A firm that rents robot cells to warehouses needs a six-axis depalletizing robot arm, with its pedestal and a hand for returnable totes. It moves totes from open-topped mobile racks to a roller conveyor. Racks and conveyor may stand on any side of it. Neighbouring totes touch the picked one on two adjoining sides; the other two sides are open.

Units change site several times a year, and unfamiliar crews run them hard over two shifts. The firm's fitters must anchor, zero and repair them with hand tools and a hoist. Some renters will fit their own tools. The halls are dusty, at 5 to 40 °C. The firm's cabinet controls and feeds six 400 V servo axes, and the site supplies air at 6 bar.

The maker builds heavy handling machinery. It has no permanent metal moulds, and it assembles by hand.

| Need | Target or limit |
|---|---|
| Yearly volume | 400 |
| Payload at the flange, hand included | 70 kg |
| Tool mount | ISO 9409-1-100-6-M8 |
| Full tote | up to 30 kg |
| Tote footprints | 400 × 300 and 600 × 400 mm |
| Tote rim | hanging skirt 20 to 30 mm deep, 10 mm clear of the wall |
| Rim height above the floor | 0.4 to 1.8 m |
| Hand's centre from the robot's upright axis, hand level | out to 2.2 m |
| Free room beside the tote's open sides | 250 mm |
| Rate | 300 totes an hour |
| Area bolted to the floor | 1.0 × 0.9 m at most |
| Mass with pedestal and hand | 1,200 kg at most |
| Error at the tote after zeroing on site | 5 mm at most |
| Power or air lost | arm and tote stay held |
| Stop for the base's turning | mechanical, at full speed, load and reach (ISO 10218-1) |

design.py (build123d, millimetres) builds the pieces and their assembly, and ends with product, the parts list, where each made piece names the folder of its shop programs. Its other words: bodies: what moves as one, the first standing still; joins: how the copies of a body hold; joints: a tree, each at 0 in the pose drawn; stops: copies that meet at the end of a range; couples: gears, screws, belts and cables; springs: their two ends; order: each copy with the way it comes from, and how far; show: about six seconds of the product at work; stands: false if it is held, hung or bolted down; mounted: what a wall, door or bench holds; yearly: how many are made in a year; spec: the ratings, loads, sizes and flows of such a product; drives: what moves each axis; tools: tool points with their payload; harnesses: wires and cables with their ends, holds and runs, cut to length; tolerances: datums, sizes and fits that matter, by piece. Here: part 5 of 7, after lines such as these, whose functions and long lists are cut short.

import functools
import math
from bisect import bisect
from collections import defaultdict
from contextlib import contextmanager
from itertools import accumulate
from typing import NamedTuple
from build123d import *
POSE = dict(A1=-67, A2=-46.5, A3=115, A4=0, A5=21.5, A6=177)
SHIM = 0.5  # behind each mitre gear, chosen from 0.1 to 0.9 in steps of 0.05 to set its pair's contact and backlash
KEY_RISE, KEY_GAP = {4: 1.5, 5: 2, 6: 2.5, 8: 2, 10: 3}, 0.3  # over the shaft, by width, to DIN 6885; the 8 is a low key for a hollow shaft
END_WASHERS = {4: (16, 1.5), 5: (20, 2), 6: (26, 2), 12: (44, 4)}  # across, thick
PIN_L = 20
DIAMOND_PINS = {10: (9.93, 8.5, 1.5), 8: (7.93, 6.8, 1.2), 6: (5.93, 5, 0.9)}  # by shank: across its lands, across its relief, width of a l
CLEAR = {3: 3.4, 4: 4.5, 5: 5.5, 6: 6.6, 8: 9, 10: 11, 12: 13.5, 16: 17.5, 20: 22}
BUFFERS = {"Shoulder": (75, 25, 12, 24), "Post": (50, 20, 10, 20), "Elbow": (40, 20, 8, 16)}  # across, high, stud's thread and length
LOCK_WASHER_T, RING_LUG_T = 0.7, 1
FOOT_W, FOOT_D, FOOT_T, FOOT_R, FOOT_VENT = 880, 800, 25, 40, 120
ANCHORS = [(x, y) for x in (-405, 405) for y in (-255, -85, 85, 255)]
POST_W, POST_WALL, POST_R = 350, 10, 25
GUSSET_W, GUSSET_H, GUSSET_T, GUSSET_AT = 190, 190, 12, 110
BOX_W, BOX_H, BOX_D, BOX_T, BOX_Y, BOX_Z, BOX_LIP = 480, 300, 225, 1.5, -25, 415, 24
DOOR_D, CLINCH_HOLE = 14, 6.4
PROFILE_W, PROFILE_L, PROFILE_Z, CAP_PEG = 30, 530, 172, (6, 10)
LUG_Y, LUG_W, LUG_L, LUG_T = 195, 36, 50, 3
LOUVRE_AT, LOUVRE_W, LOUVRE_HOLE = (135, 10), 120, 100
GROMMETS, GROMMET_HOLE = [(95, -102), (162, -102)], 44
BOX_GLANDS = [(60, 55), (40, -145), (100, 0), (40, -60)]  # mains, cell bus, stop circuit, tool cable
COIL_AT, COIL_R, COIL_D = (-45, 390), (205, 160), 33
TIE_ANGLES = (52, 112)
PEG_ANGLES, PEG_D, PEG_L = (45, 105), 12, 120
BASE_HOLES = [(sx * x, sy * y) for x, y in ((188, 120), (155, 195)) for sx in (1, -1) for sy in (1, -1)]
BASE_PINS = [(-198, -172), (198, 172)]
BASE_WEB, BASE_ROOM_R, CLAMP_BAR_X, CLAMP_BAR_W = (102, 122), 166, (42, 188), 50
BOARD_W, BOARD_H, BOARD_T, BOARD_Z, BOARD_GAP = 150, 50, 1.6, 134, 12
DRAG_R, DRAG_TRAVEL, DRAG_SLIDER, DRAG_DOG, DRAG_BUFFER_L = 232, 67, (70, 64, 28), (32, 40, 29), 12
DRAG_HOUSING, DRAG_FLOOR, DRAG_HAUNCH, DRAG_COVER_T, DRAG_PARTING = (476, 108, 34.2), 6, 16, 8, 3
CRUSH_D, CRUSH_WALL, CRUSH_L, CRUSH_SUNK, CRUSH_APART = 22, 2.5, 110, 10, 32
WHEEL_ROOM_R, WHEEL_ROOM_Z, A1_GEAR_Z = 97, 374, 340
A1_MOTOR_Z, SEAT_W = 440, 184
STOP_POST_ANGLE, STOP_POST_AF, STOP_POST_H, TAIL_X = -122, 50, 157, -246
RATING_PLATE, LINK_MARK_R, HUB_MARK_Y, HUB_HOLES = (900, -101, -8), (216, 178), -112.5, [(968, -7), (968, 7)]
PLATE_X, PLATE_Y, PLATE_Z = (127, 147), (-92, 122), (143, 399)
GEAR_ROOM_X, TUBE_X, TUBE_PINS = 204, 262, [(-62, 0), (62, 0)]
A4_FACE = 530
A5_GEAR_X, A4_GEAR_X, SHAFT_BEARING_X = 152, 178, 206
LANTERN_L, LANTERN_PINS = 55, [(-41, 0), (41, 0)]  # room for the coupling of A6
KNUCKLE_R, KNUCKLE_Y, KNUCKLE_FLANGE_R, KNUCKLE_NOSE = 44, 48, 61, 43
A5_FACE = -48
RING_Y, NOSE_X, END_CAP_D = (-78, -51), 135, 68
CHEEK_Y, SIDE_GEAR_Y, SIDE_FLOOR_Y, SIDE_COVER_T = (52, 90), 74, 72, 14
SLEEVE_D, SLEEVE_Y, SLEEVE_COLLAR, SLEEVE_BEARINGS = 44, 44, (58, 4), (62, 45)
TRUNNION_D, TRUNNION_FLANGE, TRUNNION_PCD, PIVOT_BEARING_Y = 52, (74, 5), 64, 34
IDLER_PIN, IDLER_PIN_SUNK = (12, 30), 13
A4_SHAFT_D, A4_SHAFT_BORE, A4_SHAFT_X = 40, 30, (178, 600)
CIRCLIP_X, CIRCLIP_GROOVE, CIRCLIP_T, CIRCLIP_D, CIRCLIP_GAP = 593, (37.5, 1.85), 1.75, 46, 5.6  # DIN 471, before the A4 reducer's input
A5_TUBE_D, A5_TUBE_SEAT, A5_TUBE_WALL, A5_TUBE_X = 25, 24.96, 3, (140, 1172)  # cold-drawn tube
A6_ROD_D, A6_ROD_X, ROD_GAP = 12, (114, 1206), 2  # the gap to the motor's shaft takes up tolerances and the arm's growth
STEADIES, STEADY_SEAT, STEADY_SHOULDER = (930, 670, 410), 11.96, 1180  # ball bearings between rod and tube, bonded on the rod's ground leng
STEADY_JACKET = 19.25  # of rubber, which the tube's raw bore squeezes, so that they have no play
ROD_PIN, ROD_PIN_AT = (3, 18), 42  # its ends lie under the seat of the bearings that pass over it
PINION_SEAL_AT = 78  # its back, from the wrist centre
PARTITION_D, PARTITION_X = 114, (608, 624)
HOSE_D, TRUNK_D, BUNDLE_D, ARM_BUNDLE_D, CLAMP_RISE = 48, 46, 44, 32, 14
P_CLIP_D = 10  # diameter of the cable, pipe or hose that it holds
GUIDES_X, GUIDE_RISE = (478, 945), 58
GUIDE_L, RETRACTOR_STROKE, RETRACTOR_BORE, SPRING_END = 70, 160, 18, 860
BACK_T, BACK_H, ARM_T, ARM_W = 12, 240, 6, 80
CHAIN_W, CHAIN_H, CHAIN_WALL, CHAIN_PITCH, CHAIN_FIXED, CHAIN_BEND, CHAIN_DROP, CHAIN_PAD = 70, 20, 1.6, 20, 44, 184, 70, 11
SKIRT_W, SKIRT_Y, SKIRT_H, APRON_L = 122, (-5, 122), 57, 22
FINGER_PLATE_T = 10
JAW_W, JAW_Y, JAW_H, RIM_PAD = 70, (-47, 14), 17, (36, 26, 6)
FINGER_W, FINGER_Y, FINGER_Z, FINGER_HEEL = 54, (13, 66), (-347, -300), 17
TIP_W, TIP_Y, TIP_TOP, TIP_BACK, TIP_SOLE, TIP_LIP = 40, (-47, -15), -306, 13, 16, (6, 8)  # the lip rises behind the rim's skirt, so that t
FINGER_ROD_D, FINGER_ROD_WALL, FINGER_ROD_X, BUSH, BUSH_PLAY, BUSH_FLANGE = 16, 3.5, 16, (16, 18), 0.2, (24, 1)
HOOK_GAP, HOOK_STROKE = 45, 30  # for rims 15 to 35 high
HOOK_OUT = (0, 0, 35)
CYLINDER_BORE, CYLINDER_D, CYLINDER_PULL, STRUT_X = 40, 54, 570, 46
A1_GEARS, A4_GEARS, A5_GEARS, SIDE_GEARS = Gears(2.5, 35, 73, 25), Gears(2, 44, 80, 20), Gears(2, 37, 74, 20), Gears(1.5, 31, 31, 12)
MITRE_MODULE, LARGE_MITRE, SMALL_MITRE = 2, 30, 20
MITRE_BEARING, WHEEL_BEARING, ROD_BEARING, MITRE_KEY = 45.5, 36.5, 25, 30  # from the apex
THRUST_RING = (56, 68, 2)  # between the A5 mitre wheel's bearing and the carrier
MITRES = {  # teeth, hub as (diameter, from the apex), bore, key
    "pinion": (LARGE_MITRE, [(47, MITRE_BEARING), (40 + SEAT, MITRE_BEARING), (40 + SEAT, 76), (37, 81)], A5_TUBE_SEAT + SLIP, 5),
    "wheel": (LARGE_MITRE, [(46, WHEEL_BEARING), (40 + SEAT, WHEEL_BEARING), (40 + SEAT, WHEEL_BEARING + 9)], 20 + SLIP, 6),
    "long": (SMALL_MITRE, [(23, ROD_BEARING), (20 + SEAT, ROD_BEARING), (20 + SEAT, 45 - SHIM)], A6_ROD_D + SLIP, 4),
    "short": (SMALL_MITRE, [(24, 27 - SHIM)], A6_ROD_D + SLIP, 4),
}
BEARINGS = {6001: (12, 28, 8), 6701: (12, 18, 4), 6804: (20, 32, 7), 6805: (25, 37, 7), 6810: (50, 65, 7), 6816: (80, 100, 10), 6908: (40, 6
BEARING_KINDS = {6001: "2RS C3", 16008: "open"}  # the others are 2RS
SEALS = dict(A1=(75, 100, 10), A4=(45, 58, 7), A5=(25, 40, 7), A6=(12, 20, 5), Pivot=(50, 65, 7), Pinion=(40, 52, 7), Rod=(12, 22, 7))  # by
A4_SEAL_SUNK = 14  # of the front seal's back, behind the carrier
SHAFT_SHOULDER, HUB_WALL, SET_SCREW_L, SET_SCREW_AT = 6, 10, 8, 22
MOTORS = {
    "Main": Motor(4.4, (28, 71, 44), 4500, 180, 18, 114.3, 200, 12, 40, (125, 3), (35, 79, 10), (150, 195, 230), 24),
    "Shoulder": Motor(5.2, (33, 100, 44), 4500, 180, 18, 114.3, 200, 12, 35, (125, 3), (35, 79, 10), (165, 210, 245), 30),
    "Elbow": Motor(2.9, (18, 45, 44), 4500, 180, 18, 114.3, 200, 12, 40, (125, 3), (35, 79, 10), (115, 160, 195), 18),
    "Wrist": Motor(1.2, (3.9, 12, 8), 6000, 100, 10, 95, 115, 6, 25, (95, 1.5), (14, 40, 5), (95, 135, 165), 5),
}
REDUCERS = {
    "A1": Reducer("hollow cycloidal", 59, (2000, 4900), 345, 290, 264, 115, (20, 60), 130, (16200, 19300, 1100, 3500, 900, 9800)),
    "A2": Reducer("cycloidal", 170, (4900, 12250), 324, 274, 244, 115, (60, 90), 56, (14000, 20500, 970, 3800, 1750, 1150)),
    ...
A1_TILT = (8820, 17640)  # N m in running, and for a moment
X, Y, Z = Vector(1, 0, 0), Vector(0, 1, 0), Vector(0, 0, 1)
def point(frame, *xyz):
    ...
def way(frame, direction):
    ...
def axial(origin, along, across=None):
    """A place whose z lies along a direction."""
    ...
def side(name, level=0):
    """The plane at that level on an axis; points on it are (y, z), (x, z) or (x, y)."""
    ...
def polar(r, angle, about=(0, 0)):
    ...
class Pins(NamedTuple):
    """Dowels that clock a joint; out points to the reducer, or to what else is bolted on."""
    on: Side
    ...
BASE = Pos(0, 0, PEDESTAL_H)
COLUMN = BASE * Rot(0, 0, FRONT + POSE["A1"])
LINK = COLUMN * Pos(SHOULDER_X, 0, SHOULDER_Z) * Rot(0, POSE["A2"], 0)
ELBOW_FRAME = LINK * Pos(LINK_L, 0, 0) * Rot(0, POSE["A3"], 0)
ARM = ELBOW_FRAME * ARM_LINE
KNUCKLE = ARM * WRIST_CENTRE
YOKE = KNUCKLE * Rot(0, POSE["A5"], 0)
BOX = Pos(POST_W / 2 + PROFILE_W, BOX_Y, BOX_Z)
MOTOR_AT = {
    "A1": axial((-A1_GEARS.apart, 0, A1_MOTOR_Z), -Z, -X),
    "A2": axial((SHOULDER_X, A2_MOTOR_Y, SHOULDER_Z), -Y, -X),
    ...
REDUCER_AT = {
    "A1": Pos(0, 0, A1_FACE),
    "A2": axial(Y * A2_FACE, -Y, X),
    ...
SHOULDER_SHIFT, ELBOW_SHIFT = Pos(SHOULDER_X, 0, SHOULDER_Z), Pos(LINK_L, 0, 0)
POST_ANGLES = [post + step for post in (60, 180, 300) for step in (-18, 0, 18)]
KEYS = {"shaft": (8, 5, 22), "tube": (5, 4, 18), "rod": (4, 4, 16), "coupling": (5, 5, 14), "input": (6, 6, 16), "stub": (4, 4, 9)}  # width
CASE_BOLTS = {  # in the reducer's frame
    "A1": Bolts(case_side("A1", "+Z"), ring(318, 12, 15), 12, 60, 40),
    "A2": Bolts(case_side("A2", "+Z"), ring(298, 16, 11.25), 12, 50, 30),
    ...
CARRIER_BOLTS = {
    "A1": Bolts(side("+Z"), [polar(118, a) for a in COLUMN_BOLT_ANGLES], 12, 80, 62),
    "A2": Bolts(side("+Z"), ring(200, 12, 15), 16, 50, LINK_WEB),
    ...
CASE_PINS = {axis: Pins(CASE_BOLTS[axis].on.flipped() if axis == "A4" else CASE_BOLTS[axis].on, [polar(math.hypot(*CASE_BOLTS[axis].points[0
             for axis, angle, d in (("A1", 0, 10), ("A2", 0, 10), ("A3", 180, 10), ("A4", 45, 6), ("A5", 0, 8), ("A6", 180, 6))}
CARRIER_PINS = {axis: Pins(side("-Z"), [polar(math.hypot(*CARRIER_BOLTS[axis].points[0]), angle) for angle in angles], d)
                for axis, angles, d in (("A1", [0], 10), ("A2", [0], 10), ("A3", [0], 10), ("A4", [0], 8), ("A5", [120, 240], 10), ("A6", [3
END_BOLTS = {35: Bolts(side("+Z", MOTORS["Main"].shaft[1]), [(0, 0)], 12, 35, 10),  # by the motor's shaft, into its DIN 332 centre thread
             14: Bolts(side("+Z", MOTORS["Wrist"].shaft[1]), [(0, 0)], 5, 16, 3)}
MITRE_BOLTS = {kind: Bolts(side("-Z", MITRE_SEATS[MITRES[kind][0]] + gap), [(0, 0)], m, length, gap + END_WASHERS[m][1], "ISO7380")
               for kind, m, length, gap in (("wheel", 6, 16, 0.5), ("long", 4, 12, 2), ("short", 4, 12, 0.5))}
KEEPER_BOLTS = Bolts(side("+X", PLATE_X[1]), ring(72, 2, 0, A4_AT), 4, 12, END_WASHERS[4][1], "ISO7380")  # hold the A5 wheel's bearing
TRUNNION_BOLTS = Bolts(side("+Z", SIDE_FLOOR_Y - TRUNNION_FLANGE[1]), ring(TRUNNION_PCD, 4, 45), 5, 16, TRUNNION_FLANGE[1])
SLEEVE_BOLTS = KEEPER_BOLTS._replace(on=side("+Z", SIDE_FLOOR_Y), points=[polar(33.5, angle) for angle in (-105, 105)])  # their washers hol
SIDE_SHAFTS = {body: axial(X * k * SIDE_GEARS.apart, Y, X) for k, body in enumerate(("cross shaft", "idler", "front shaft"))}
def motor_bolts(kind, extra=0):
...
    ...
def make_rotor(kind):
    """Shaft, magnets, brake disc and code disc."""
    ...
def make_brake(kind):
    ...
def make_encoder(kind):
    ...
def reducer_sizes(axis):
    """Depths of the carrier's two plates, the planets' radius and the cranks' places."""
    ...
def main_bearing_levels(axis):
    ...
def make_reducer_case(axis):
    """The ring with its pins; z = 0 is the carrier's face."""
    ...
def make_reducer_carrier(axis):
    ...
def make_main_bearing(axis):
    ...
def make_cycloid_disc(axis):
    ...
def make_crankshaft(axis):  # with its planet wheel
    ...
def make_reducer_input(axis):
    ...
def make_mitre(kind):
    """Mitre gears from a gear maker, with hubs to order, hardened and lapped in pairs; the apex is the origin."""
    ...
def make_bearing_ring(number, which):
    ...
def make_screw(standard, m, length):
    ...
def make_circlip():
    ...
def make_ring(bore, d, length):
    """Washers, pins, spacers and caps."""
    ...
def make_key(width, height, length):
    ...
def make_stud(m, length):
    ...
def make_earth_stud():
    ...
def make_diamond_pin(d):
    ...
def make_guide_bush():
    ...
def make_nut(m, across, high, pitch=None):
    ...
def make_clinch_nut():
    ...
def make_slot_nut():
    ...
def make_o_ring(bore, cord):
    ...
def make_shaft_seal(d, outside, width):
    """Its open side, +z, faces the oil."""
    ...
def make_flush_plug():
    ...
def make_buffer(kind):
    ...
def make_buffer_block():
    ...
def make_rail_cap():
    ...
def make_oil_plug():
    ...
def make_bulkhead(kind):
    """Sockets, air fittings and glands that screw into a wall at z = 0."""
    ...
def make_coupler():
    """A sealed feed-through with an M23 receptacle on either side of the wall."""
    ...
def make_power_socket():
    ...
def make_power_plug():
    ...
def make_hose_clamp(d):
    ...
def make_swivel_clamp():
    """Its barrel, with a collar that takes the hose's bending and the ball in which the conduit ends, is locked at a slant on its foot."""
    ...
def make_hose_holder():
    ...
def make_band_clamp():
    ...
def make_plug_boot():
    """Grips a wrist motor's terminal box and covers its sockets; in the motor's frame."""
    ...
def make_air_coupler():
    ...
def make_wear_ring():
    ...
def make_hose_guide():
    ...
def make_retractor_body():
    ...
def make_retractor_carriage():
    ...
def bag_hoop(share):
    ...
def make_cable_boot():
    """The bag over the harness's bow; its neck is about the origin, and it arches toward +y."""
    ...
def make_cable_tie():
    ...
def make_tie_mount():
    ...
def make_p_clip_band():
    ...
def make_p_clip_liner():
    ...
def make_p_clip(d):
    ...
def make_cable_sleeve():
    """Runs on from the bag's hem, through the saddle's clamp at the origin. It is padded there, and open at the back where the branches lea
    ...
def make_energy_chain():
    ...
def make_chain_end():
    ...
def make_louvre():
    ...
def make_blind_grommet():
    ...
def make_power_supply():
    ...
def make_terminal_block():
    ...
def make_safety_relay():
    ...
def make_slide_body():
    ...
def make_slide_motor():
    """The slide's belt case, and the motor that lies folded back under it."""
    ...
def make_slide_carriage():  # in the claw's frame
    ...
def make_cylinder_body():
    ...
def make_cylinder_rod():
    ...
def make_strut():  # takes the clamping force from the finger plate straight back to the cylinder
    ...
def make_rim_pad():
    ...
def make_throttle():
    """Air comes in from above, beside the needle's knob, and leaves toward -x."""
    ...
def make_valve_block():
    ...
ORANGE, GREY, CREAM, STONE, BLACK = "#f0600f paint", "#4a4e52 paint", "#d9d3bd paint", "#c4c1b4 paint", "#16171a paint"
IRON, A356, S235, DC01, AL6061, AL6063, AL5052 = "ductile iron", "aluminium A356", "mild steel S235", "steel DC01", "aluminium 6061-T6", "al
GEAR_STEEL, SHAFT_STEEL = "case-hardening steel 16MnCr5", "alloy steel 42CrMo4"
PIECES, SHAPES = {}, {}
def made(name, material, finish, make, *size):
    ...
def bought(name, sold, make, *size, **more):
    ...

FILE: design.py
made("Foot plate", S235, CREAM, make_foot_plate)
made("Post", S235, CREAM, make_post)
made("Gusset", S235, CREAM, make_gusset)
made("Top plate", S235, CREAM, make_top_plate)
made("Pinned seat pad", S235, "steel", make_seat_pad, 1)
made("Plain seat pad", S235, "steel", make_seat_pad, -1)
made("Peg", S235, CREAM, make_peg)
made("Box rail", AL6063, "aluminium", make_box_rail)
made("Box lug", S235, BLACK, make_box_lug)
made("Junction box", DC01, STONE, make_junction_box)
made("Box roof", DC01, STONE, make_box_end, "roof")
made("Box floor", DC01, STONE, make_box_end, "floor")
made("Box door", DC01, STONE, make_box_door)
made("Base", IRON, GREY, make_base)
made("Stop housing", IRON, GREY, make_stop_housing)
made("Stop slider", "steel C45", "blackened steel", make_stop_slider)
made("Stop cover", S235, GREY, make_stop_cover)
made("Crush tube", S235, "zinc steel", make_crush_tube)
made("Clamp bar", S235, "zinc steel", make_clamp_bar)
made("Socket plate", S235, GREY, make_socket_plate)
made("Encoder board", "FR4", "green plastic", make_encoder_board)
made("Column", IRON, ORANGE, make_column)
made("Cable tube", "steel C45", "blackened steel", make_cable_tube)
made("Stop post", "free-cutting steel 11SMnPb30", "blackened steel", make_stop_post)
made("Centre wheel", GEAR_STEEL, "steel", make_centre_wheel)
for axis in ("A1", "A4", "A5"):
    made(f"{axis} pinion", GEAR_STEEL, "steel", make_pinion, axis)
made("Dog", S235, "#a8922c paint", make_dog)
made("Mast", S235, BLACK, make_mast)
made("Saddle", S235, BLACK, make_saddle)
made("Tray post", "free-cutting steel 11SMnPb30", "blackened steel", make_tray_post)
made("Tray", S235, BLACK, make_tray)
made("Outrigger", S235, BLACK, make_outrigger)
made("Link arm", IRON, ORANGE, make_link_arm)
made("Link cover", S235, ORANGE, make_link_cover)
made("Zero mark", "stainless steel 304", "stainless steel", make_zero_mark)
made("Rating plate", "stainless steel 304", "stainless steel", make_rating_plate)
made("Elbow housing", A356, ORANGE, make_elbow_housing)
made("Motor plate", AL6061, ORANGE, make_motor_plate)
made("Lantern", AL6061, BLACK, make_lantern)
made("Arm tube", A356, ORANGE, make_arm_tube)
made("A4 shaft", SHAFT_STEEL, "steel", make_a4_shaft)
made("A4 wheel", GEAR_STEEL, "steel", make_a4_wheel)
made("A5 wheel", GEAR_STEEL, "steel", make_a5_wheel)
made("A5 tube", "steel C45", "steel", make_a5_tube)
made("A6 rod", SHAFT_STEEL, "steel", make_a6_rod)
made("Partition", AL6061, "aluminium", make_partition)
made("Coupling", "steel C45", "steel", make_coupling)
made("Forearm", A356, ORANGE, make_forearm)
made("Yoke", A356, ORANGE, make_yoke)
made("Side cover", A356, ORANGE, make_side_cover)
made("Wrist cap", AL6061, ORANGE, make_wrist_cap)
made("Trunnion", "steel C45", "steel", make_trunnion)
made("Sleeve", "steel C45", "steel", make_sleeve)
made("Side pinion", GEAR_STEEL, "steel", make_side_pinion)
made("Idler", GEAR_STEEL, "steel", make_idler)
made("Tool flange", SHAFT_STEEL, "yellow zinc steel", make_tool_flange)
made("Stay", S235, BLACK, make_stay)
made("Hose rail", AL6063, BLACK, make_hose_rail)
made("Hose bracket", S235, BLACK, make_hose_bracket)
made("Shelf", S235, BLACK, make_shelf)
made("Guard", AL5052, BLACK, make_guard)
made("Adapter", AL6061, BLACK, make_adapter)
made("Hand frame", AL6061, "aluminium", make_hand_frame)
made("Hood", AL5052, BLACK, make_hood)
made("Hood wall", AL5052, BLACK, make_hood_wall)
made("Boom", S235, "zinc steel", make_boom)
made("Corner block", AL6061, "aluminium", make_corner_block)
made("Chain tray", AL5052, BLACK, make_chain_tray)
made("Claw arm", S235, "zinc steel", make_claw_arm, True)
made("Corner arm", S235, "zinc steel", make_claw_arm, False)
made("Back plate", AL6061, BLACK, make_back_plate)
made("Finger plate", AL6061, "#16171a anodised", make_finger_plate)
made("Jaw", AL6061, "#16171a anodised", make_jaw)
made("Finger rod", "steel C45", "nickel", make_finger_rod)
made("Finger", AL6061, "#16171a anodised", make_finger)
made("Finger tip", "aluminium 7075-T6", "#6b5a3a anodised", make_finger_tip, True)
made("Corner tip", "aluminium 7075-T6", "#6b5a3a anodised", make_finger_tip, False)
made("Skirt", AL5052, BLACK, make_skirt, SKIRT_Y[1] - SKIRT_Y[0], 1)
made("Skirt side", AL5052, BLACK, make_skirt_side)
made("Apron", AL5052, BLACK, make_skirt, APRON_L, 2)
made("Claw cover", AL5052, BLACK, make_claw_cover)
made("Claw cheek", AL5052, BLACK, make_claw_cheek)

for kind, motor in MOTORS.items():
    sold = "AC servo motor 400 V {} kW, to {} rpm, {} N m, {} N m peak, with 24 V brake of {} N m and absolute encoder".format(motor.kw, motor.top_rpm, *motor.torque)
    for part, make, share, finish in (("stator", make_stator, 0.56, BLACK), ("rotor", make_rotor, 0.26, "steel"), ("brake", make_brake, 0.16, BLACK), ("encoder", make_encoder, 0.02, "black plastic")):
        bought(f"{kind} motor {part}", sold, make, kind, material="steel", finish=finish, grams=round(1000 * motor.kg * share))
for axis, reducer in REDUCERS.items():
    sold = f"{reducer.kind} reducer {reducer.outside}, {reducer.ratio}:1, {reducer.torque[0]} N m, with output seal"
    sold += ", tilting moment {} N m, {} N m momentary".format(*A1_TILT) * (axis == "A1")
    for (part, make), grams in zip((("case", make_reducer_case), ("carrier", make_reducer_carrier), ("main bearing", make_main_bearing),
                                    ("cycloid disc", make_cycloid_disc), ("crankshaft", make_crankshaft), ("input", make_reducer_input)), reducer.grams):
        bought(f"{axis} reducer {part}", sold, make, axis, material="steel", grams=grams, finish="steel" if part != "case" else GREY if axis == "A1" else ORANGE)
for name, kind in (("Large mitre pinion", "pinion"), ("Large mitre wheel", "wheel"), ("Small mitre", "long"), ("Short mitre", "short")):
    bought(name, f"mitre gear, module {MITRE_MODULE}, {MITRES[kind][0]} teeth, hardened and lapped, bore {MITRES[kind][2]:.0f}, mounting distance {MITRES[kind][1][-1][1]}",
           make_mitre, kind, material="hardened steel", finish="steel")
for number, (d, outside, width) in BEARINGS.items():
    for which in ("inner", "outer"):
        bought(f"Bearing {number} {which}", f"ball bearing {number} {BEARING_KINDS.get(number, '2RS')}, {d} x {outside} x {width}" + ", in a rubber jacket" * (number == 6701),
               make_bearing_ring, number, which, material="bearing steel", finish="steel")
bought("Bearing 6701 jacket", PIECES["Bearing 6701 outer"]["bought"], make_ring, BEARINGS[6701][1], STEADY_JACKET, BEARINGS[6701][2], material="rubber NBR", finish="black rubber")
for width, height, length in KEYS.values():
    bought(f"Key {width}x{length}", f"parallel key {width} x {height} x {length}", make_key, width, height, length, material="steel", finish="steel")
bought("Anchor", "resin anchor stud M20, as far as it stands above the floor", make_stud, 20, 60, material="steel", finish="zinc steel")
bought("Nut M20", "ISO4032 M20", make_nut, 20, 30, 18)
bought("Nut M6", "ISO4032 M6", make_nut, 6, 10, 5.2)
bought("Earth stud", "earth stud M6 x 16, for welding", make_earth_stud, material="mild steel", finish="copper")
for m, d in ((6, 11), (8, 15)):
    bought(f"Lock washer M{m}", f"serrated lock washer {m + 0.4} x {d}", make_ring, m + 0.4, d, LOCK_WASHER_T, material="steel", finish="zinc steel")
bought("Spring pin", "coiled spring pin {} x {}".format(*ROD_PIN), make_ring, 1.2, *ROD_PIN, material="spring steel", finish="steel")
bought("Thrust ring", "ground support ring {} x {} x {}".format(*THRUST_RING), make_ring, THRUST_RING[0], THRUST_RING[1] - 0.1, THRUST_RING[2], material="steel", finish="steel")
bought("Circlip", f"shaft circlip DIN 471 {A4_SHAFT_D} x {CIRCLIP_T}", make_circlip, material="spring steel", finish="blackened spring steel", flexible=True)
for m, (across, thick) in END_WASHERS.items():
    bought(f"End washer M{m}", f"hardened shaft-end washer {CLEAR[m]} x {across} x {thick}", make_ring, CLEAR[m], across, thick, material="steel", finish="steel")
bought("Strut", f"hexagon pillar {BACK_H + CYLINDER_Z[0]} long, with M6 stud and M6 thread", make_strut, material="aluminium", finish="aluminium")
bought("Cylinder spacer", f"spacer sleeve 6.4 x 14 x {HOOK_OUT[2]}", make_ring, 6.4, 14, HOOK_OUT[2], material="aluminium", finish="aluminium")
bought("Set screw", f"ISO4026 M5x{SET_SCREW_L}", make_stud, 5, SET_SCREW_L)
DIAMOND_PIN_NAMES = {10: "Diamond pin", 8: "Diamond pin 8", 6: "Diamond pin 6"}
for d, name in DIAMOND_PIN_NAMES.items():
    bought(name, f"diamond locating pin {d} x {PIN_L}, hardened, shank p6, head {DIAMOND_PINS[d][0]} across its lands", make_diamond_pin, d, material="steel", finish="steel")
bought("Guide bush", f"flanged polymer plain bearing {BUSH[0]} x {BUSH[1]} x {FINGER_PLATE_T + BUSH_FLANGE[1]}", make_guide_bush, material="acetal (POM)", finish="#c9b038 plastic")
bought("Rim pad", "self-adhesive polyurethane pad {} x {} x {}".format(*RIM_PAD), make_rim_pad, material="TPU", finish="#6b5a3a rubber")
bought("Throttle", "one-way flow control valve with push-in fittings for 4 mm hose", make_throttle, material="aluminium", finish="nickel", grams=30)
bought("Door spacer", "weld spacer 5.5 x 10 x 12.5", make_ring, 5.5, 10, DOOR_D - BOX_T, material="mild steel", finish=STONE)
bought("Washer M20", "ISO7089 M20", make_ring, 21, 37, 3)
bought("Stud M12", "ROD M12x60", make_stud, 12, 60)
bought("Clinch nut", "CLINCH M5", make_clinch_nut)
bought("Slot nut", "slot nut 8, M6", make_slot_nut, material="steel", finish="zinc steel")
bought("Stand-off", "hexagon stand-off M3 x 12", make_nut, 3, 5.5, BOARD_GAP, material="brass", finish="nickel")
bought("Tip spacer", f"spacer sleeve 6.4 x 12 x {FINGER_Y[0] - TIP_Y[1]}", make_ring, 6.4, 12, FINGER_Y[0] - TIP_Y[1], material="steel", finish="zinc steel")
bought("Spacer", "spacer sleeve 5.3 x 10 x 10", make_ring, 5.3, 10, 10, material="aluminium", finish="aluminium")
for axis, size in SEALS.items():
    bought(f"{axis} seal", "rotary shaft seal {} x {} x {}, FKM".format(*size), make_shaft_seal, *size, material="rubber FKM", finish="black rubber")
bought("Flush plug", "taper screw plug DIN906 M8x1", make_flush_plug, material="steel", finish="zinc steel")
for kind, grams in zip(BUFFERS, (260, 95, 55)):
    bought(f"{kind} buffer", "polyurethane stop buffer {} x {}, 95 Shore A, stud M{} x {}".format(*BUFFERS[kind]), make_buffer, kind, material="polyurethane", finish="black rubber", grams=grams)
bought("Buffer block", "polyurethane buffer {} x {} x {}, 95 Shore A, with a bonded steel face".format(*DRAG_SLIDER[1:], DRAG_BUFFER_L), make_buffer_block,
       material="polyurethane", finish="black rubber", grams=70)
bought("Rail cap", f"end cap for slotted profile {PROFILE_W}", make_rail_cap, material="PA6", finish="black plastic")
bought("End cap", "rubber-coated sealing cap 68 x 8", make_ring, 0, END_CAP_D, 8, material="rubber NBR", finish=ORANGE, grams=35)
bought("Oil plug", "screw plug DIN908 M12x1.5, magnetic, with captive seal", make_oil_plug, material="steel", finish="zinc steel")
POWER_SET = "heavy-duty connector set 24 B: bulkhead socket with locking levers, hood with screen gland, crimp modules 12 x 40 A and 20 x 16 A, 500 V"
bought("Power socket", POWER_SET, make_power_socket, material="aluminium", finish="grey paint", grams=420)
bought("Power plug", POWER_SET, make_power_plug, material="aluminium", finish="grey paint", grams=520)
bought("Cell holder", "panel battery holder with screw cap and lithium C cell, 3.6 V 8.5 Ah", make_bulkhead, "cell", material="PA6", finish="black plastic", grams=80)
for name, pins in (("Round socket", 8), ("Brake socket", 12), ("Data socket", 17)):
    bought(name, f"M23 bulkhead socket, {pins} pins" + ", four of them for 28 A" * (pins == 8), make_bulkhead, "socket", material="brass", finish="nickel", grams=60)
bought("Feed-through", "M23 bulkhead feed-through, socket on both sides, 8 pins, four of them for 28 A, IP67", make_coupler, material="brass", finish="nickel", grams=110)
bought("Air bulkhead", "push-in bulkhead Y union, one 8 mm hose to two of 6", make_bulkhead, "air", material="brass", finish="brass")
bought("Gland", "cable gland M20", make_bulkhead, "gland", material="PA6", finish="black plastic")
bought("Wide gland", "cable gland M20, for 8 to 13 mm", make_bulkhead, "wide gland", material="PA6", finish="black plastic")
bought("Gland nut", "lock nut M20x1.5", make_nut, 20, 26, 5, 1.5, material="PA6", finish="black plastic")
bought("Louvre", "filter louvre 120 x 120", make_louvre, material="ABS", finish="#c4c1b4 plastic")
bought("Blind grommet", "blind grommet 44", make_blind_grommet, material="rubber", finish="black rubber")
bought("Power supply", "enclosed power supply 230 V to 24 V, 14.6 A, with mains fuse", make_power_supply, material="aluminium", finish="aluminium", grams=760)
bought("Safety relay", "two-channel safety relay, two force-guided contacts in series for 24 V DC 16 A, with feedback contact", make_safety_relay, material="PA6", finish="yellow plastic", grams=350)
bought("Terminal block", "terminal strip, 12 ways, 4 mm2, with fuses of 10 A and 2 A", make_terminal_block, material="PA6", finish="grey plastic")
bought("Cable boot", "protective cable bag of coated fabric", make_cable_boot, material="fabric", finish="#9b9b98 fabric", grams=90)
bought("Cable tie", f"cable tie {TIE_W} x 250", make_cable_tie, material="PA6", finish="black plastic")
bought("Cable sleeve", "protective cable sleeve of coated fabric", make_cable_sleeve, material="fabric", finish="#9b9b98 fabric", grams=50)
bought("Tie mount", "adhesive cable tie mount 28 x 28", make_tie_mount, material="PA6", finish="white plastic")
SMALL_CLIP = "P-clip 10 mm, band 12 wide, rubber-lined steel, M5"
bought("P-clip band", SMALL_CLIP, make_p_clip_band, material="zinc steel", finish="zinc steel", grams=5.4)
bought("P-clip liner", SMALL_CLIP, make_p_clip_liner, material="rubber", finish="black rubber", grams=1.1, flexible=True)
bought("P-clip 32", f"P-clip {ARM_BUNDLE_D} mm with long legs, band 15 wide, rubber-lined steel, M6", make_p_clip, ARM_BUNDLE_D, material="steel", finish="black rubber", grams=22)
CHAIN = f"energy chain {CHAIN_W} x {CHAIN_H}, radius 45, 19 links and two end brackets"
bought("Energy chain", CHAIN, make_energy_chain, material="PA6", finish="black plastic", flexible=True)
bought("Chain end", CHAIN, make_chain_end, material="PA6", finish="black plastic")
for name, d in (("Bundle clamp", BUNDLE_D), ("Trunk clamp", TRUNK_D)):
    bought(name, f"hinged conduit clamp {d}", make_hose_clamp, d, material="PA6", finish="black plastic")
bought("Saddle clamp", f"hinged band clamp {BAND_D}", make_band_clamp, material="PA6", finish="black plastic")
bought("Hose holder", f"hinged system holder for conduit {HOSE_D}, with wear ring and four M6 inserts", make_hose_holder, material="PA6", finish="black plastic", grams=380)
bought("Plug boot", "push-on protective boot for a motor's terminal box", make_plug_boot, material="rubber", finish="#77777a rubber")
bought("Wear ring", "clip-on abrasion protector for 36 mm corrugated conduit", make_wear_ring, material="TPU 95A", finish="black plastic")
bought("Air coupler", "self-sealing quick coupling, 6 mm stem to 8 mm hose", make_air_coupler, material="acetal (POM)", finish="#2a5fa8 plastic")
bought("Hose guide", f"open sliding cradle for conduit {HOSE_D}", make_hose_guide, material="PA6", finish="black plastic")
bought("Swivel clamp", f"hinged conduit clamp {HOSE_D} with swivel end", make_swivel_clamp, material="PA6", finish="black plastic")
RETRACTOR, SPRING_L = f"hose retractor for conduit {HOSE_D}, stroke {RETRACTOR_STROKE}, with compression spring 55 to 110 N", SPRING_END - GUIDES_X[0] - GUIDE_L / 2
bought("Retractor body", RETRACTOR, make_retractor_body, material="aluminium", finish=BLACK)
bought("Retractor carriage", RETRACTOR, make_retractor_carriage, material="PA6", finish="black plastic")
bought("Retractor spring", RETRACTOR, make_ring, RETRACTOR_BORE - 4.6, RETRACTOR_BORE - 1, SPRING_L, material="spring steel", finish="steel", grams=85)
SLIDE = "linear actuator: ball screw slide with 24 V servo motor, encoder and brake, 175 mm stroke, 200 N"
bought("Slide body", SLIDE, make_slide_body, material="aluminium", finish="aluminium", grams=1400)
bought("Slide motor", SLIDE, make_slide_motor, material="aluminium", finish=BLACK, grams=1100)
bought("Slide carriage", SLIDE, make_slide_carriage, material="aluminium", finish="aluminium", grams=300)

CYLINDER = f"guided air cylinder {CYLINDER_BORE} x {HOOK_STROKE}, single-acting, pulls {CYLINDER_PULL} N at 6 bar, with a position sensor that tells a caught rim from an empty hook"
bought("Cylinder body", CYLINDER, make_cylinder_body, material="aluminium", finish="aluminium", grams=850)
bought("Cylinder rod", CYLINDER, make_cylinder_rod, material="steel", finish="steel", grams=370)
# Its valves stay as they are set, so that a tote is still held when power or air fails, or the stop circuit opens
bought("Valve block", "valve terminal 24 V with three latching 3/2 valves, inlet check valve, pressure switch, three sensor inputs and CAN node, looped through to two drives", make_valve_block, material="aluminium", finish="grey plastic", grams=600)

# ======== Order of assembly; it places each copy on its body
PLACES, BODIES, JOINS, ORDER = defaultdict(list), defaultdict(list), [], [[]]


def copy(name, body, place):
    PLACES[name].append(place)
    BODIES[body].append(f"{name}-{len(PLACES[name])}")
    return BODIES[body][-1]


def step(copies, direction, travel):
    ORDER[-1].append({"put": copies, **({"from": direction, "travel": travel} if ORDER[-1] else {})})


def put(name, body, places, direction=Z, travel=60, **joins):
    """One step. The direction, from which it comes, is in the frame of the first place; joins are given as press=copy."""
    places = places if isinstance(places, list) else [places]
    copies = [copy(name, body, place) for place in places]
    step(copies, way(places[0], direction), travel)
    JOINS.extend([new, other, how] for how, other in joins.items() for new in copies)
    return copies[0]


def by_way_of(*moves):
    """Gives the last step several straight moves, from its place outward."""
    ORDER[-1][-1] = {"put": ORDER[-1][-1]["put"], "path": moves}


def threaded():
    """The last step's piece is pliant, and is drawn through to its place."""
    ORDER[-1][-1] = {"put": ORDER[-1][-1]["put"], "in_place": "threaded"}


@contextmanager
def aside(name, frame, direction, travel):
    ORDER.append([])
    yield
    steps = ORDER.pop()
    ORDER[-1].append({"group": name, "steps": steps})
    step([f"@{name}"], way(frame, direction), travel)


def screw(bolts, body, frame):
    size = f"M{bolts.m}x{bolts.length}"
    name = bought(f"{'Screw' if bolts.standard == 'ISO4762' else 'Button screw'} {size}", f"{bolts.standard} {size}", make_screw, bolts.standard, bolts.m, bolts.length)
    put(name, body, bolts.on.raised(bolts.grip).moved(frame).places(bolts.points), Z, bolts.length + 25)


def dowels(d, length, sunk, body, on, points, into):
    return put(bought(f"Dowel {d}x{length}", f"ISO2338 {d}x{length}", make_ring, 0, d, length), body, on.raised(-sunk).places(points), press=into)


def key(kind, d, z, body, shaft, into):
    width, height, length = KEYS[kind]
    put(f"Key {width}x{length}", body, shaft * axial((d / 2 + KEY_RISE[width] - height, 0, z), X, Z), travel=10, press=into)


def bearing(number, place, housing, shaft, direction=Z, travel=80):
    rings = [copy(f"Bearing {number} outer", housing, place), copy(f"Bearing {number} inner", shaft, place)]
    jacket = [copy("Bearing 6701 jacket", housing, place)] if number == 6701 else []
    step(rings + jacket, way(place, direction), travel)
    return rings


def seated(rings, housing, shaft, how="press"):
    """Outer rings that would creep in warm aluminium, or that locate a long shaft, are bonded."""
    for outer, inner in rings:
        JOINS.extend([[outer, housing, how], [inner, shaft, "press"]])


def pinned(pins, body, frame, into, relieved=0, length=PIN_L):
    """The relieved pins, last in the list, only clock a joint that a pilot or the round pin centres."""
    on, plain = (pins.on.flipped() if "reducer" in into else pins.on).moved(frame), pins.points[:len(pins.points) - relieved]
    if plain:
        dowels(pins.d, length, PIN_L / 2, body, on, plain, into)
    centre = on.at(*plain[0]) if plain else on.origin
    for at in (on.at(*p) for p in pins.points[len(plain):]):
        put(DIAMOND_PIN_NAMES[pins.d], body, axial(at, on.out, centre - at), press=into)


def shim(bore, d, body, place, direction, travel=60):
    put(bought(f"Shim {d}", f"shim ring {bore} x {d} x {SHIM}", make_ring, bore + 0.1, d - 0.1, SHIM, material="steel", finish="steel"), body, place, direction, travel)


def washer_and_screw(bolts, body, frame):
    put(f"End washer M{bolts.m}", body, bolts.on.raised(bolts.grip - END_WASHERS[bolts.m][1]).moved(frame).places(bolts.points))
    screw(bolts, body, frame)


def zero_marks(body, frame, on, *names):
    for name in names:
        put("Zero mark", body, frame * MARKS[name], travel=15, glue=on)


def distance_ring(length, body, place, direction=Z):
    put(bought(f"Distance ring {length}", f"ground spacer 12.1 x 16 x {length}", make_ring, 12.1, 16, length, material="steel", finish="steel"), body, place, direction)


def o_ring(kind, body, place):
    bore, cord = MOTORS[kind].o_ring
    level = (0.4 if bore > MOTORS[kind].pilot else 0.7) * cord
    put(bought(f"O-ring {bore}", f"ORING {bore}x{cord}", make_o_ring, bore, cord), body, place * Pos(0, 0, level), -Z, 100)


def earth_stud(place, on):
    """A wire's ring lug lies between the stud's foot and the washer."""
    put("Earth stud", "pedestal", place, travel=260, weld=on)
    for name, level in (("Lock washer M6", 2 + RING_LUG_T), ("Nut M6", 2 + RING_LUG_T + LOCK_WASHER_T)):
        put(name, "pedestal", place * Pos(0, 0, level), travel=260)


def oil_plug(port, body, frame):
    put("Oil plug", body, OIL_PORTS[port].moved(frame).places([(0, 0)]))


def flush_plugs(name, body, frame):
    for on, points, _ in FLUSH_PORTS[name]:
        put("Flush plug", body, on.moved(frame).places(points), travel=30)


def reducer_unit(axis, case, carrier, drive, direction=Z):
    """Case, carrier and input are each given as (body, place); an input gear that goes on the motor's shaft comes with that."""
    name, (body, place) = f"{axis} reducer", carrier
    (front, middle, _), _, cranks = reducer_sizes(axis)
    step([copy(f"{name} case", *case), copy(f"{name} carrier", *carrier), *([copy(f"{name} input", *drive)] if drive else []),
          *(copy(f"{name} main bearing", body, place * Pos(0, 0, z)) for z in main_bearing_levels(axis)),
          *(copy(f"{name} cycloid disc", body, place * Pos(0, 0, z + 0.2)) for z in (middle, (middle + front) / 2)),
          *(copy(f"{name} crankshaft", body, place * crank) for crank in cranks)], way(place, direction), 150)
    return place


def clamp(name, d, body, place):
    held = put(name, body, place, travel=20)
    screw(clamp_bolts(d), body, place)
    return held, place * Pos(0, 0, d / 2 + CLAMP_RISE)


def p_clip(names, d, body, place):
    parts = [copy(name, body, place * Rot(0, 0, 90 * (d == P_CLIP_D))) for name in names]
    step(parts, way(place, Z), 20)
    screw(clip_bolt(d), body, place)
    return parts[-1], place * clip_eye(d)


CLAMPS, STATORS = {}, {}


def motor_unit(axis, kind, place, body, rotor, turned_to=None):
    parts = [copy(f"{kind} motor stator", body, place), copy(f"{kind} motor rotor", rotor, turned_to or place),
             *(copy(f"{kind} motor {part}", body, place) for part in ("brake", "encoder"))]
    step(parts, way(place, -Z), 120)
    STATORS[axis] = (kind, place, *parts)


def meshed(wheel, place, gears):
    """The pinion's place, turned so that its teeth fall into the wheel's gaps."""
    seen = point(wheel.inverse(), place.position)
    angle = math.degrees(math.atan2(seen.Y, seen.X))
    return axial(place.position, way(place, Z), way(wheel, Vector(polar(1, angle + 180 + (angle * gears.wheel + 180) / gears.pinion))))


def geared_motor(axis, kind, frame, body, wheel, gears):
    place = frame * MOTOR_AT[axis]
    o_ring(kind, body, place)
    with aside(f"{axis} motor", place, -Z, 130):
        motor_unit(axis, kind, place, body, f"{axis} rotor", meshed(wheel, place, gears))
        put(f"{axis} pinion", f"{axis} rotor", meshed(wheel, place, gears), travel=90)
        washer_and_screw(END_BOLTS[MOTORS[kind].shaft[0]], f"{axis} rotor", place)
    return place


def direct_motor(axis, kind, frame, body, gear):
    o_ring(kind, body, frame * MOTOR_AT[axis])
    with aside(f"{axis} motor", frame * MOTOR_AT[axis], -Z, 160):
        motor_unit(axis, kind, frame * MOTOR_AT[axis], body, f"{axis} rotor")
        put(f"{axis} reducer input", f"{axis} rotor", gear, travel=90)
        screw(END_BOLTS[MOTORS[kind].shaft[0]], f"{axis} rotor", frame * MOTOR_AT[axis])


# Pedestal: MAG fillet welds
foot = put("Foot plate", "pedestal", Location())
post = put("Post", "pedestal", Location(), weld=foot)
put("Gusset", "pedestal", [Rot(0, 0, a) * Pos(POST_W / 2, y, FOOT_T) for a in range(0, 360, 90) for y in (-GUSSET_AT, GUSSET_AT)], weld=post)
JOINS.extend([f"Gusset-{k + 1}", foot, "weld"] for k in range(len(PLACES["Gusset"])))
top_plate = put("Top plate", "pedestal", BASE, weld=post)
for name in ("Pinned seat pad", "Plain seat pad"):
    put(name, "pedestal", [BASE, BASE * Rot(0, 0, 180)], weld=top_plate)
put("Peg", "pedestal", POST_FRONT.places([on_coil(angle, (COIL_D + PEG_D) / 2) for angle in PEG_ANGLES]), weld=post)
put("Tie mount", "pedestal", [mark(POST_FRONT, 0, angle + 90, on_coil(angle, -COIL_D / 2 - 4)) for angle in TIE_ANGLES], glue=post)
put("Anchor", "pedestal", side("+Z", 60).places(ANCHORS))
put("Washer M20", "pedestal", side("+Z", FOOT_T).places(ANCHORS))
put("Nut M20", "pedestal", side("+Z", FOOT_T + 3).places(ANCHORS))
for turn in (0, 180):
    put("Box rail", "pedestal", BOX * Pos(0, 0, -2 * PROFILE_Z * bool(turn)), X)
    screw(PROFILE_BOLTS, "pedestal", BOX * Pos(0, 0, -2 * PROFILE_Z * bool(turn)))
for k, lug in enumerate(LUG_PLACES):
    put("Slot nut", "pedestal", BOX * lug * Pos(0, 0, PROFILE_Z - BOX_H / 2), Y * (1 if k % 2 else -1), 100)
for k, drop in enumerate((0, -2 * PROFILE_Z), 1):
    for rail_end in rail_ends():
        put("Rail cap", "pedestal", rail_end.moved(BOX * Pos(0, 0, drop)).places([(0, 0)]), press=f"Box rail-{k}")
with aside("junction box", BOX, X, 100):
    box = put("Junction box", "pedestal", BOX)
    put("Box roof", "pedestal", BOX, weld=box)
    put("Box floor", "pedestal", BOX, -Z, weld=box)
    for stud in list(EARTH_STUDS.values())[:-1]:
        earth_stud(BOX * stud, box)
    for at in DOOR_BOLTS.points:
        put("Clinch nut", "pedestal", DOOR_BOLTS.on.raised(-BOX_T).flipped().moved(BOX).places([at]), press=box)
        by_way_of(X * -10, Y * math.copysign(60, -at[0]), X * 60)
    for lug in LUG_PLACES:
        put("Box lug", "pedestal", BOX * lug)
        screw(LUG_BOX_BOLTS, "pedestal", BOX * lug)
        put("Nut M6", "pedestal", LUG_BOX_BOLTS.on.flipped().moved(BOX * lug).places(LUG_BOX_BOLTS.points), travel=15)
    for name, bolts in (("Power supply", SUPPLY_BOLTS), ("Terminal block", TERMINAL_BOLTS), ("Safety relay", RELAY_BOLTS)):
        put(name, "pedestal", BOX)
        by_way_of(way(BOX, X) * 20, way(BOX, -Y) * (20 if name == "Power supply" else -5), way(BOX, X) * 240)
        screw(bolts, "pedestal", BOX)
    put("Louvre", "pedestal", side("-Y", -BOX_W / 2).moved(BOX).places([LOUVRE_AT]), snap=box)
    put("Blind grommet", "pedestal", side("-Y", -BOX_W / 2).moved(BOX).places(GROMMETS), snap=box)
    for name, points in (("Gland", BOX_GLANDS[:-1]), ("Wide gland", BOX_GLANDS[-1:])):
        put(name, "pedestal", side("-Z", -BOX_H / 2).moved(BOX).places(points))
    put("Gland nut", "pedestal", side("+Z", BOX_T - BOX_H / 2).moved(BOX).places(BOX_GLANDS), travel=15)
for lug in LUG_PLACES:
    put("Lock washer M6", "pedestal", LUG_RAIL_BOLTS.on.raised(LUG_T).moved(BOX * lug).places(LUG_RAIL_BOLTS.points))
    screw(LUG_RAIL_BOLTS._replace(grip=LUG_T + LOCK_WASHER_T), "pedestal", BOX * lug)

# Base and A1
dowels(12, 40, 20, "pedestal", side("+Z").moved(BASE), BASE_PINS, top_plate)
with aside("base", BASE, Z, 60):
    base = put("Base", "pedestal", BASE)
    with aside("clamp bar", BASE, -Z, 100):
        put("Clamp bar", "pedestal", BASE)
        CLAMPS["base"] = clamp("Bundle clamp", BUNDLE_D, "pedestal", BASE * BASE_CLAMP)
    screw(CLAMP_BAR_BOLTS, "pedestal", BASE)
put("Washer M20", "pedestal", BASE_BOLTS.on.raised(BASE_BOLTS.grip).moved(BASE).places(BASE_HOLES))
screw(BASE_BOLTS._replace(grip=BASE_BOLTS.grip + 3), "pedestal", BASE)
put("A1 seal", "pedestal", BASE * Pos(0, 0, BASE_WEB[1] - SEALS["A1"][2]), travel=100, press=base)
oil_plug("base", "pedestal", BASE)
put("Lock washer M8", "pedestal", EARTH_BOLT.on.raised(RING_LUG_T).moved(BASE).places(EARTH_BOLT.points))
screw(EARTH_BOLT, "pedestal", BASE)
pinned(DRAG_PINS, "pedestal", BASE * DRAG, base)
housing = put("Stop housing", "pedestal", BASE * DRAG)
place = BASE * DRAG * Pos(0, 0, DRAG_FLOOR)
put("Buffer block", "pedestal", [place * Rot(0, 0, turn) * Pos(DRAG_REACH, 0, 0) for turn in (180, 0)], glue=housing)
with aside("A1 stop", BASE, Z, 80):
    slider = put("Stop slider", "A1 stop", place)
    for face in SLIDER_ENDS:
        put("Crush tube", "A1 stop", face.raised(-CRUSH_SUNK).moved(place).places(CRUSH_SEATS), glue=slider)
cover = put("Stop cover", "pedestal", BASE * DRAG)
screw(DRAG_BOLTS, "pedestal", BASE * DRAG)
zero_marks("pedestal", BASE, cover, "base")
seat = REDUCER_AT["A1"]
pinned(CASE_PINS["A1"], "pedestal", BASE * seat, base, relieved=1)
reducer_unit("A1", ("pedestal", BASE * seat), ("column", COLUMN * seat), ("A1 wheel", COLUMN * seat))
screw(CASE_BOLTS["A1"], "pedestal", BASE * REDUCER_AT["A1"])
wheel_place = COLUMN * Pos(0, 0, A1_GEAR_Z)
with aside("centre wheel", COLUMN, Z, 50):
    wheel = put("Centre wheel", "A1 wheel", wheel_place)
    rings = bearing(6816, wheel_place, "A1 wheel", "column", -Z)
screw(WHEEL_BOLTS, "A1 wheel", wheel_place)
JOINS.append([rings[0], wheel, "press"])
with aside("column", COLUMN, Z, 160):
    column = put("Column", "column", COLUMN)
    pinned(CARRIER_PINS["A1"], "column", COLUMN * seat, column, relieved=1)
screw(CARRIER_BOLTS["A1"], "column", COLUMN * REDUCER_AT["A1"])
put("Cable tube", "column", COLUMN, travel=360, press=column)
put("Stud M12", "column", COLUMN * STOP_POST * Pos(0, 0, 38))
put("Stop post", "column", COLUMN * STOP_POST)
put("Post buffer", "column", COLUMN * STOP_POST * Pos(0, 0, STOP_POST_H), travel=30)
put("Shoulder buffer", "column", COLUMN * SHOULDER_BUFFER, travel=30)
zero_marks("column", COLUMN, column, "tail", "ear")
place = geared_motor("A1", "Main", COLUMN, "column", wheel_place, A1_GEARS)
screw(motor_bolts("Main")._replace(on=side("+Z", A1_MOTOR_Z), points=[(x, -y) for x, y in TRAY_POSTS]), "column", COLUMN)
motor_top = side("+Z", A1_MOTOR_Z + MOTORS["Main"].flange).moved(COLUMN)
put("Stud M12", "column", motor_top.raised(20).places(TRAY_POSTS))
put("Tray post", "column", motor_top.places(TRAY_POSTS))
put("Tray", "column", COLUMN)
screw(TRAY_BOLTS, "column", COLUMN)
for dog in DOG_PLACES:
    put("Dog", "column", COLUMN * dog)
    screw(DOG_BOLTS, "column", COLUMN * dog)
    screw(DOG_PIN, "column", COLUMN * dog)
put("Saddle", "column", COLUMN, Y, 260)
screw(SADDLE_BOLTS, "column", COLUMN)
CLAMPS["saddle"] = clamp("Saddle clamp", BAND_D, "column", COLUMN * SADDLE_CLAMP)[0], COLUMN * SADDLE_CLAMP * Pos(0, 0, BAND_RISE)
put("Outrigger", "column", COLUMN)
screw(OUTRIGGER_BOLTS, "column", COLUMN)
with aside("mast", COLUMN, Y, 160):
    put("Mast", "column", COLUMN)
    CLAMPS["mast"] = clamp("Bundle clamp", BUNDLE_D, "column", COLUMN * MAST_CLAMP)
screw(MAST_BOLTS, "column", COLUMN)
screw(MAST_SCREWS, "column", COLUMN)
bag = put("Cable boot", "column", COLUMN * BAG_AT, clamp=CLAMPS["mast"][0])
put("Cable tie", "column", COLUMN * BAG_AT * bag_hoop(1) * Pos(0, 0, HEM_T), clamp=bag)
put("Cable sleeve", "column", COLUMN * SLEEVE_AT, clamp=CLAMPS["saddle"][0])
threaded()
for name, place in (("tray", TRAY_CLAMPS[0]), ("tray end", TRAY_CLAMPS[1]), ("behind", CONDUIT_CLAMP), ("column", TRUNK_CLAMPS["column"])):
    CLAMPS[name] = clamp("Trunk clamp", TRUNK_D, "column", COLUMN * place)
for port in ("column", "shoulder", "shoulder drain"):
    oil_plug(port, "column", COLUMN)

# A2 and the link arm
seat = COLUMN * SHOULDER_SHIFT * REDUCER_AT["A2"]
pinned(CASE_PINS["A2"], "column", seat, column, relieved=1)
reducer_unit("A2", ("column", seat), ("link", LINK * REDUCER_AT["A2"]), None)
screw(CASE_BOLTS["A2"], "column", seat)
direct_motor("A2", "Shoulder", COLUMN, "column", seat * Rot(0, 0, 180))
screw(motor_bolts("Shoulder"), "column", COLUMN * MOTOR_AT["A2"])
with aside("link arm", LINK, -Y, 100):
    link = put("Link arm", "link", LINK)
    for place in COVER_PLACES:
        put("Link cover", "link", LINK * place)
        screw(COVER_BOLTS, "link", LINK * place)
    put("Rating plate", "link", LINK * axial(RATING_PLATE, Y, Z), glue=link)
    zero_marks("link", LINK, link, "link", "hub")
    pinned(CARRIER_PINS["A2"], "link", LINK * REDUCER_AT["A2"], link, relieved=1)
    pinned(CARRIER_PINS["A3"], "link", LINK * ELBOW_SHIFT * REDUCER_AT["A3"], link, relieved=1)
    for name in ("lower", "upper"):
        CLAMPS[name] = clamp("Trunk clamp", TRUNK_D, "link", LINK * TRUNK_CLAMPS[name])
    for port in ("A2", "A3"):
        oil_plug(port, "link", LINK)
screw(CARRIER_BOLTS["A2"], "link", LINK * REDUCER_AT["A2"])

# A3 and the elbow
with aside("elbow", ELBOW_FRAME, Y, 60):
    elbow = put("Elbow housing", "elbow", ELBOW_FRAME)
    seat = ELBOW_FRAME * REDUCER_AT["A3"]
    for place in ELBOW_BUFFERS:
        put("Elbow buffer", "elbow", ELBOW_FRAME * place, travel=30)
    zero_marks("elbow", ELBOW_FRAME, elbow, "pad", "elbow")
    pinned(CASE_PINS["A3"], "elbow", seat, elbow, relieved=1)
    reducer_unit("A3", ("elbow", seat), ("link", LINK * ELBOW_SHIFT * REDUCER_AT["A3"]), None)
    screw(CASE_BOLTS["A3"], "elbow", seat)
    put("Stay", "elbow", ELBOW_FRAME * STAY, -Y)
    screw(STAY_BOLTS, "elbow", ELBOW_FRAME * STAY)
    by_way_of(way(ELBOW_FRAME, -Y) * 90, way(ELBOW_FRAME * STAY, Z) * 60, way(ELBOW_FRAME, -Y) * 130)
    CLAMPS["elbow"] = clamp("Trunk clamp", TRUNK_D, "elbow", ELBOW_FRAME * TRUNK_CLAMPS["elbow"])
    CLAMPS["stay"] = p_clip(["P-clip 32"], ARM_BUNDLE_D, "elbow", ELBOW_FRAME * STAY * STAY_CLIP)
screw(CARRIER_BOLTS["A3"], "link", LINK * ELBOW_SHIFT * REDUCER_AT["A3"])
direct_motor("A3", "Elbow", ELBOW_FRAME, "elbow", seat * Rot(0, 0, 90))
screw(motor_bolts("Elbow"), "elbow", ELBOW_FRAME * MOTOR_AT["A3"])

# A4 and the forearm
pinned(Pins(side("+X", TUBE_X), TUBE_PINS, 8), "elbow", ARM, elbow, relieved=1)
arm_tube = put("Arm tube", "elbow", ARM, X)
screw(TUBE_BOLTS, "elbow", ARM)
zero_marks("elbow", ARM, arm_tube, "tube")
put("A4 seal", "elbow", ARM * axial(X * (SHAFT_BEARING_X + 13 + SEALS["A4"][2]), -X), travel=120, press=elbow)
shaft_place, a4_wheel_place = ARM * axial((0, 0, 0), X, Y), ARM * axial(X * SHAFT_BEARING_X, -X, Y)
with aside("A4 shaft", ARM, -X, 450):
    shaft = put("A4 shaft", "A4 shaft", shaft_place)
    seated([bearing(6908, shaft_place * Pos(0, 0, SHAFT_BEARING_X), "elbow", "A4 shaft", -Z)], elbow, shaft, "glue")
    key("shaft", A4_SHAFT_D, KEYS_AT["shaft"][0], "A4 shaft", shaft_place, shaft)
    put("A4 wheel", "A4 shaft", a4_wheel_place, press=shaft)
put("A4 seal", "elbow", ARM * axial(X * (A4_FACE - A4_SEAL_SUNK), X), travel=100, press=arm_tube)
key("shaft", A4_SHAFT_D, KEYS_AT["shaft"][1], "A4 shaft", shaft_place, shaft)
seat = ARM * REDUCER_AT["A4"]
pinned(CARRIER_PINS["A4"], "elbow", seat, arm_tube, relieved=1)
reducer_unit("A4", ("forearm", seat), ("elbow", seat), ("A4 shaft", seat), -Z)
screw(CARRIER_BOLTS["A4"], "elbow", seat)
pinned(CASE_PINS["A4"], "forearm", seat, "A4 reducer case-1", relieved=1)
put("Circlip", "A4 shaft", shaft_place * Pos(0, 0, CIRCLIP_X + CIRCLIP_GROOVE[1] - CIRCLIP_T), travel=20)

# The forearm, with the long shafts of A5 and A6 one inside the other
tube_mitre = KNUCKLE * axial((0, 0, 0), -X, -Y) * Rot(0, 0, 180 / LARGE_MITRE)
rod_mitre = KNUCKLE * axial((0, 0, 0), -X, Y) * Rot(0, 0, 180 / SMALL_MITRE - POSE["A5"])
tube_place, rod_place = (axial(ARM.position, way(ARM, X), way(mitre, X)) for mitre in (tube_mitre, rod_mitre))
with aside("forearm", ARM, X, 520):
    forearm = put("Forearm", "forearm", ARM)
    put("Pinion seal", "forearm", KNUCKLE * axial(X * -PINION_SEAL_AT, X), travel=150, press=forearm)
    shim(50, 62, "forearm", tube_mitre * Pos(0, 0, MITRE_BEARING + 24), -Z, 150)
    with aside("long shafts", ARM, X, 1200):
        pinion = put("Large mitre pinion", "A5 tube", tube_mitre)
        seated([bearing(6908, tube_mitre * Pos(0, 0, MITRE_BEARING + z), "forearm", "A5 tube") for z in (0, 12)], forearm, pinion, "glue")
        shim(25, 32, "A5 tube", tube_mitre * Pos(0, 0, ROD_BEARING + 14), -Z)
        with aside("A6 rod", ARM, X, 1150):
            shaft = put("A6 rod", "A6 rod", rod_place)
            key("rod", A6_ROD_D, KEYS_AT["rod"], "A6 rod", rod_place, shaft)
            mitre = put("Small mitre", "A6 rod", rod_mitre, -Z)
            JOINS.append([put("Spring pin", "A6 rod", rod_mitre * axial((-ROD_PIN[1] / 2, 0, ROD_PIN_AT), X), press=shaft), mitre, "press"])
            seated([bearing(6804, rod_mitre * Pos(0, 0, ROD_BEARING + z), "A5 tube", "A6 rod", Z, 1100) for z in (0, 7)], pinion, mitre, "glue")
        put("Rod seal", "A5 tube", ARM * axial(X * A5_TUBE_X[1], X), -Z, 1100, press=pinion)
        for z in STEADIES:
            JOINS.append([bearing(6701, rod_place * Pos(0, 0, z), "A5 tube", "A6 rod", -Z, z)[1], shaft, "glue"])
        with aside("A5 tube", ARM, -X, 1100):
            tube = put("A5 tube", "A5 tube", tube_place, glue=pinion)
            key("tube", A5_TUBE_SEAT, KEYS_AT["tube"][1], "A5 tube", tube_place, tube)
    put("End cap", "forearm", KNUCKLE * axial(X * (KNUCKLE_NOSE - 8), X), press=forearm)
    with aside("partition", ARM, -X, 540):
        partition = put("Partition", "forearm", shaft_place, press=forearm)
        put("A5 seal", "forearm", ARM * axial(X * (PARTITION_X[0] + SEALS["A5"][2]), -X), press=partition)
        JOINS.append([bearing(6805, shaft_place * Pos(0, 0, PARTITION_X[1] - BEARINGS[6805][2]), "forearm", "A5 tube")[0], partition, "glue"])
    put("A6 seal", "A5 tube", ARM * axial(X * (A5_TUBE_X[0] + SEALS["A6"][2]), -X), press=tube)
    key("tube", A5_TUBE_SEAT, KEYS_AT["tube"][0], "A5 tube", tube_place, tube)
    key("coupling", A6_ROD_D, KEYS_AT["coupling"], "A6 rod", rod_place, shaft)
    flush_plugs("forearm", "forearm", ARM)
    zero_marks("forearm", ARM, forearm, "neck")
screw(CASE_BOLTS["A4"], "forearm", seat)

# The wrist motors
pinned(Pins(PLATE_BOLTS.on, PLATE_PINS, 6), "elbow", ELBOW_FRAME, elbow, relieved=1, length=30)
with aside("motor plate", ELBOW_FRAME, -X, 80):
    plate = put("Motor plate", "elbow", ELBOW_FRAME)
    rings = bearing(6908, tube_place * Pos(0, 0, PLATE_X[1] - 12), "elbow", "A5 tube")
    washer_and_screw(KEEPER_BOLTS, "elbow", ELBOW_FRAME)
    put("A5 wheel", "A5 tube", tube_place, press=rings[1])
screw(PLATE_BOLTS, "elbow", ELBOW_FRAME)
pinned(Pins(side("-Z", LANTERN_L), LANTERN_PINS, 6), "elbow", ELBOW_FRAME * MOTOR_AT["A6"], plate, relieved=1)
place = ELBOW_FRAME * MOTOR_AT["A6"]
put("Lantern", "elbow", place, -Z)
o_ring("Wrist", "elbow", place)
with aside("A6 motor", place, -Z, 120):
    rotor = axial(place.position, way(ARM, X), way(rod_place, X))
    motor_unit("A6", "Wrist", place, "elbow", "A6 rod", rotor)
    put("Coupling", "A6 rod", rod_place)
    put("Set screw", "A6 rod", rotor * axial((MOTORS["Wrist"].shaft[0] / 2 + HUB_WALL, 0, SET_SCREW_AT), X), travel=30)
screw(motor_bolts("Wrist", LANTERN_L), "elbow", place)
for axis, wheel_place, gears in (("A5", tube_place, A5_GEARS), ("A4", a4_wheel_place, A4_GEARS)):
    screw(motor_bolts("Wrist"), "elbow", geared_motor(axis, "Wrist", ELBOW_FRAME, "elbow", wheel_place, gears))
for port in ("elbow", "gear case", "gear case drain"):
    oil_plug(port, "elbow", ELBOW_FRAME)

# A5, the side gears and A6
JOINS.append([bearing(6810, KNUCKLE * axial(Y * PIVOT_BEARING_Y, Y), "forearm", "yoke")[0], forearm, "glue"])
put("Pivot seal", "forearm", KNUCKLE * axial(Y * KNUCKLE_Y, -Y), -Z, press=forearm)
yoke = put("Yoke", "yoke", YOKE, X, 200)
pinned(CARRIER_PINS["A5"], "forearm", KNUCKLE * REDUCER_AT["A5"], forearm, relieved=2)
for axis in ("A5", "A6"):
    pinned(CASE_PINS[axis], "yoke", YOKE * REDUCER_AT[axis], yoke, relieved=1)
with aside("A5 reducer", KNUCKLE, -Y, 100):
    seat = REDUCER_AT["A5"]
    reducer_unit("A5", ("yoke", YOKE * seat), ("forearm", KNUCKLE * seat), ("A5 input", KNUCKLE * seat))
    place = KNUCKLE * axial((0, 0, 0), -Y, -X)
    put("Thrust ring", "forearm", place * Pos(0, 0, -A5_FACE - THRUST_RING[2]), -Z)
    shim(*THRUST_RING[:2], "forearm", place * Pos(0, 0, WHEEL_BEARING + BEARINGS[16008][2]), -Z)
    key("input", 20, KEYS_AT["input"], "A5 input", place, "A5 reducer input-1")
    with aside("A5 mitre wheel", place, -Z, 60):
        wheel = put("Large mitre wheel", "A5 input", place)
        seated([bearing(16008, place * Pos(0, 0, WHEEL_BEARING), "forearm", "A5 input")], forearm, wheel, "glue")
    washer_and_screw(MITRE_BOLTS["wheel"], "A5 input", place)
screw(CARRIER_BOLTS["A5"], "forearm", KNUCKLE * REDUCER_AT["A5"])
put("Wrist cap", "yoke", YOKE * REDUCER_AT["A5"], -Z)
screw(CASE_BOLTS["A5"], "yoke", YOKE * REDUCER_AT["A5"])
flush_plugs("wrist cap", "yoke", YOKE * REDUCER_AT["A5"])
flush_plugs("yoke", "yoke", YOKE)
zero_marks("yoke", YOKE, yoke, "cheek")
SIDE_PLACES = {body: YOKE * place for body, place in SIDE_SHAFTS.items()}
for body, cartridge, fasten, bolts in (("cross shaft", "Trunnion", screw, TRUNNION_BOLTS), ("front shaft", "Sleeve", washer_and_screw, SLEEVE_BOLTS)):
    place = SIDE_PLACES[body]
    with aside(body, place, Z, 100):
        sleeve = put(cartridge, "yoke", place)
        (outer, inner), width = SLEEVE_BEARINGS, BEARINGS[6001][2]
        pair = [bearing(6001, place * Pos(0, 0, outer), "yoke", body, -Z)]
        distance_ring(outer - inner - width, body, place * Pos(0, 0, inner + width), -Z)
        pair += [bearing(6001, place * Pos(0, 0, inner), "yoke", body, -Z)]
        pinion = put("Side pinion", body, place)
        seated(pair, sleeve, pinion, "glue")
        shim(12, 18, body, place * Pos(0, 0, inner - SHIM), -Z)
        key("rod", A6_ROD_D, MITRE_KEY, body, place, pinion)
        by_way_of(way(place, X) * KEYS["rod"][1], way(place, Z) * -30)
        put("Small mitre", body, place, -Z)
        washer_and_screw(MITRE_BOLTS["long"], body, place)
    fasten(bolts, "yoke", place)
pin = dowels(*IDLER_PIN, IDLER_PIN_SUNK, "yoke", side("+Y", SIDE_FLOOR_Y).moved(YOKE), [(SIDE_GEARS.apart, 0)], yoke)
distance_ring(4, "yoke", SIDE_PLACES["idler"] * Pos(0, 0, SIDE_FLOOR_Y))
with aside("idler", YOKE, Y, 40):
    idler = put("Idler", "idler", SIDE_PLACES["idler"] * Pos(0, 0, SIDE_GEAR_Y))
    seated([bearing(6001, SIDE_PLACES["idler"] * Pos(0, 0, SIDE_GEAR_Y + 2), "idler", "yoke", -Z)], idler, pin)
distance_ring(11.5, "yoke", SIDE_PLACES["idler"] * Pos(0, 0, SIDE_GEAR_Y + 10))
put("Side cover", "yoke", YOKE, Y)
screw(SIDE_COVER_BOLTS, "yoke", YOKE)
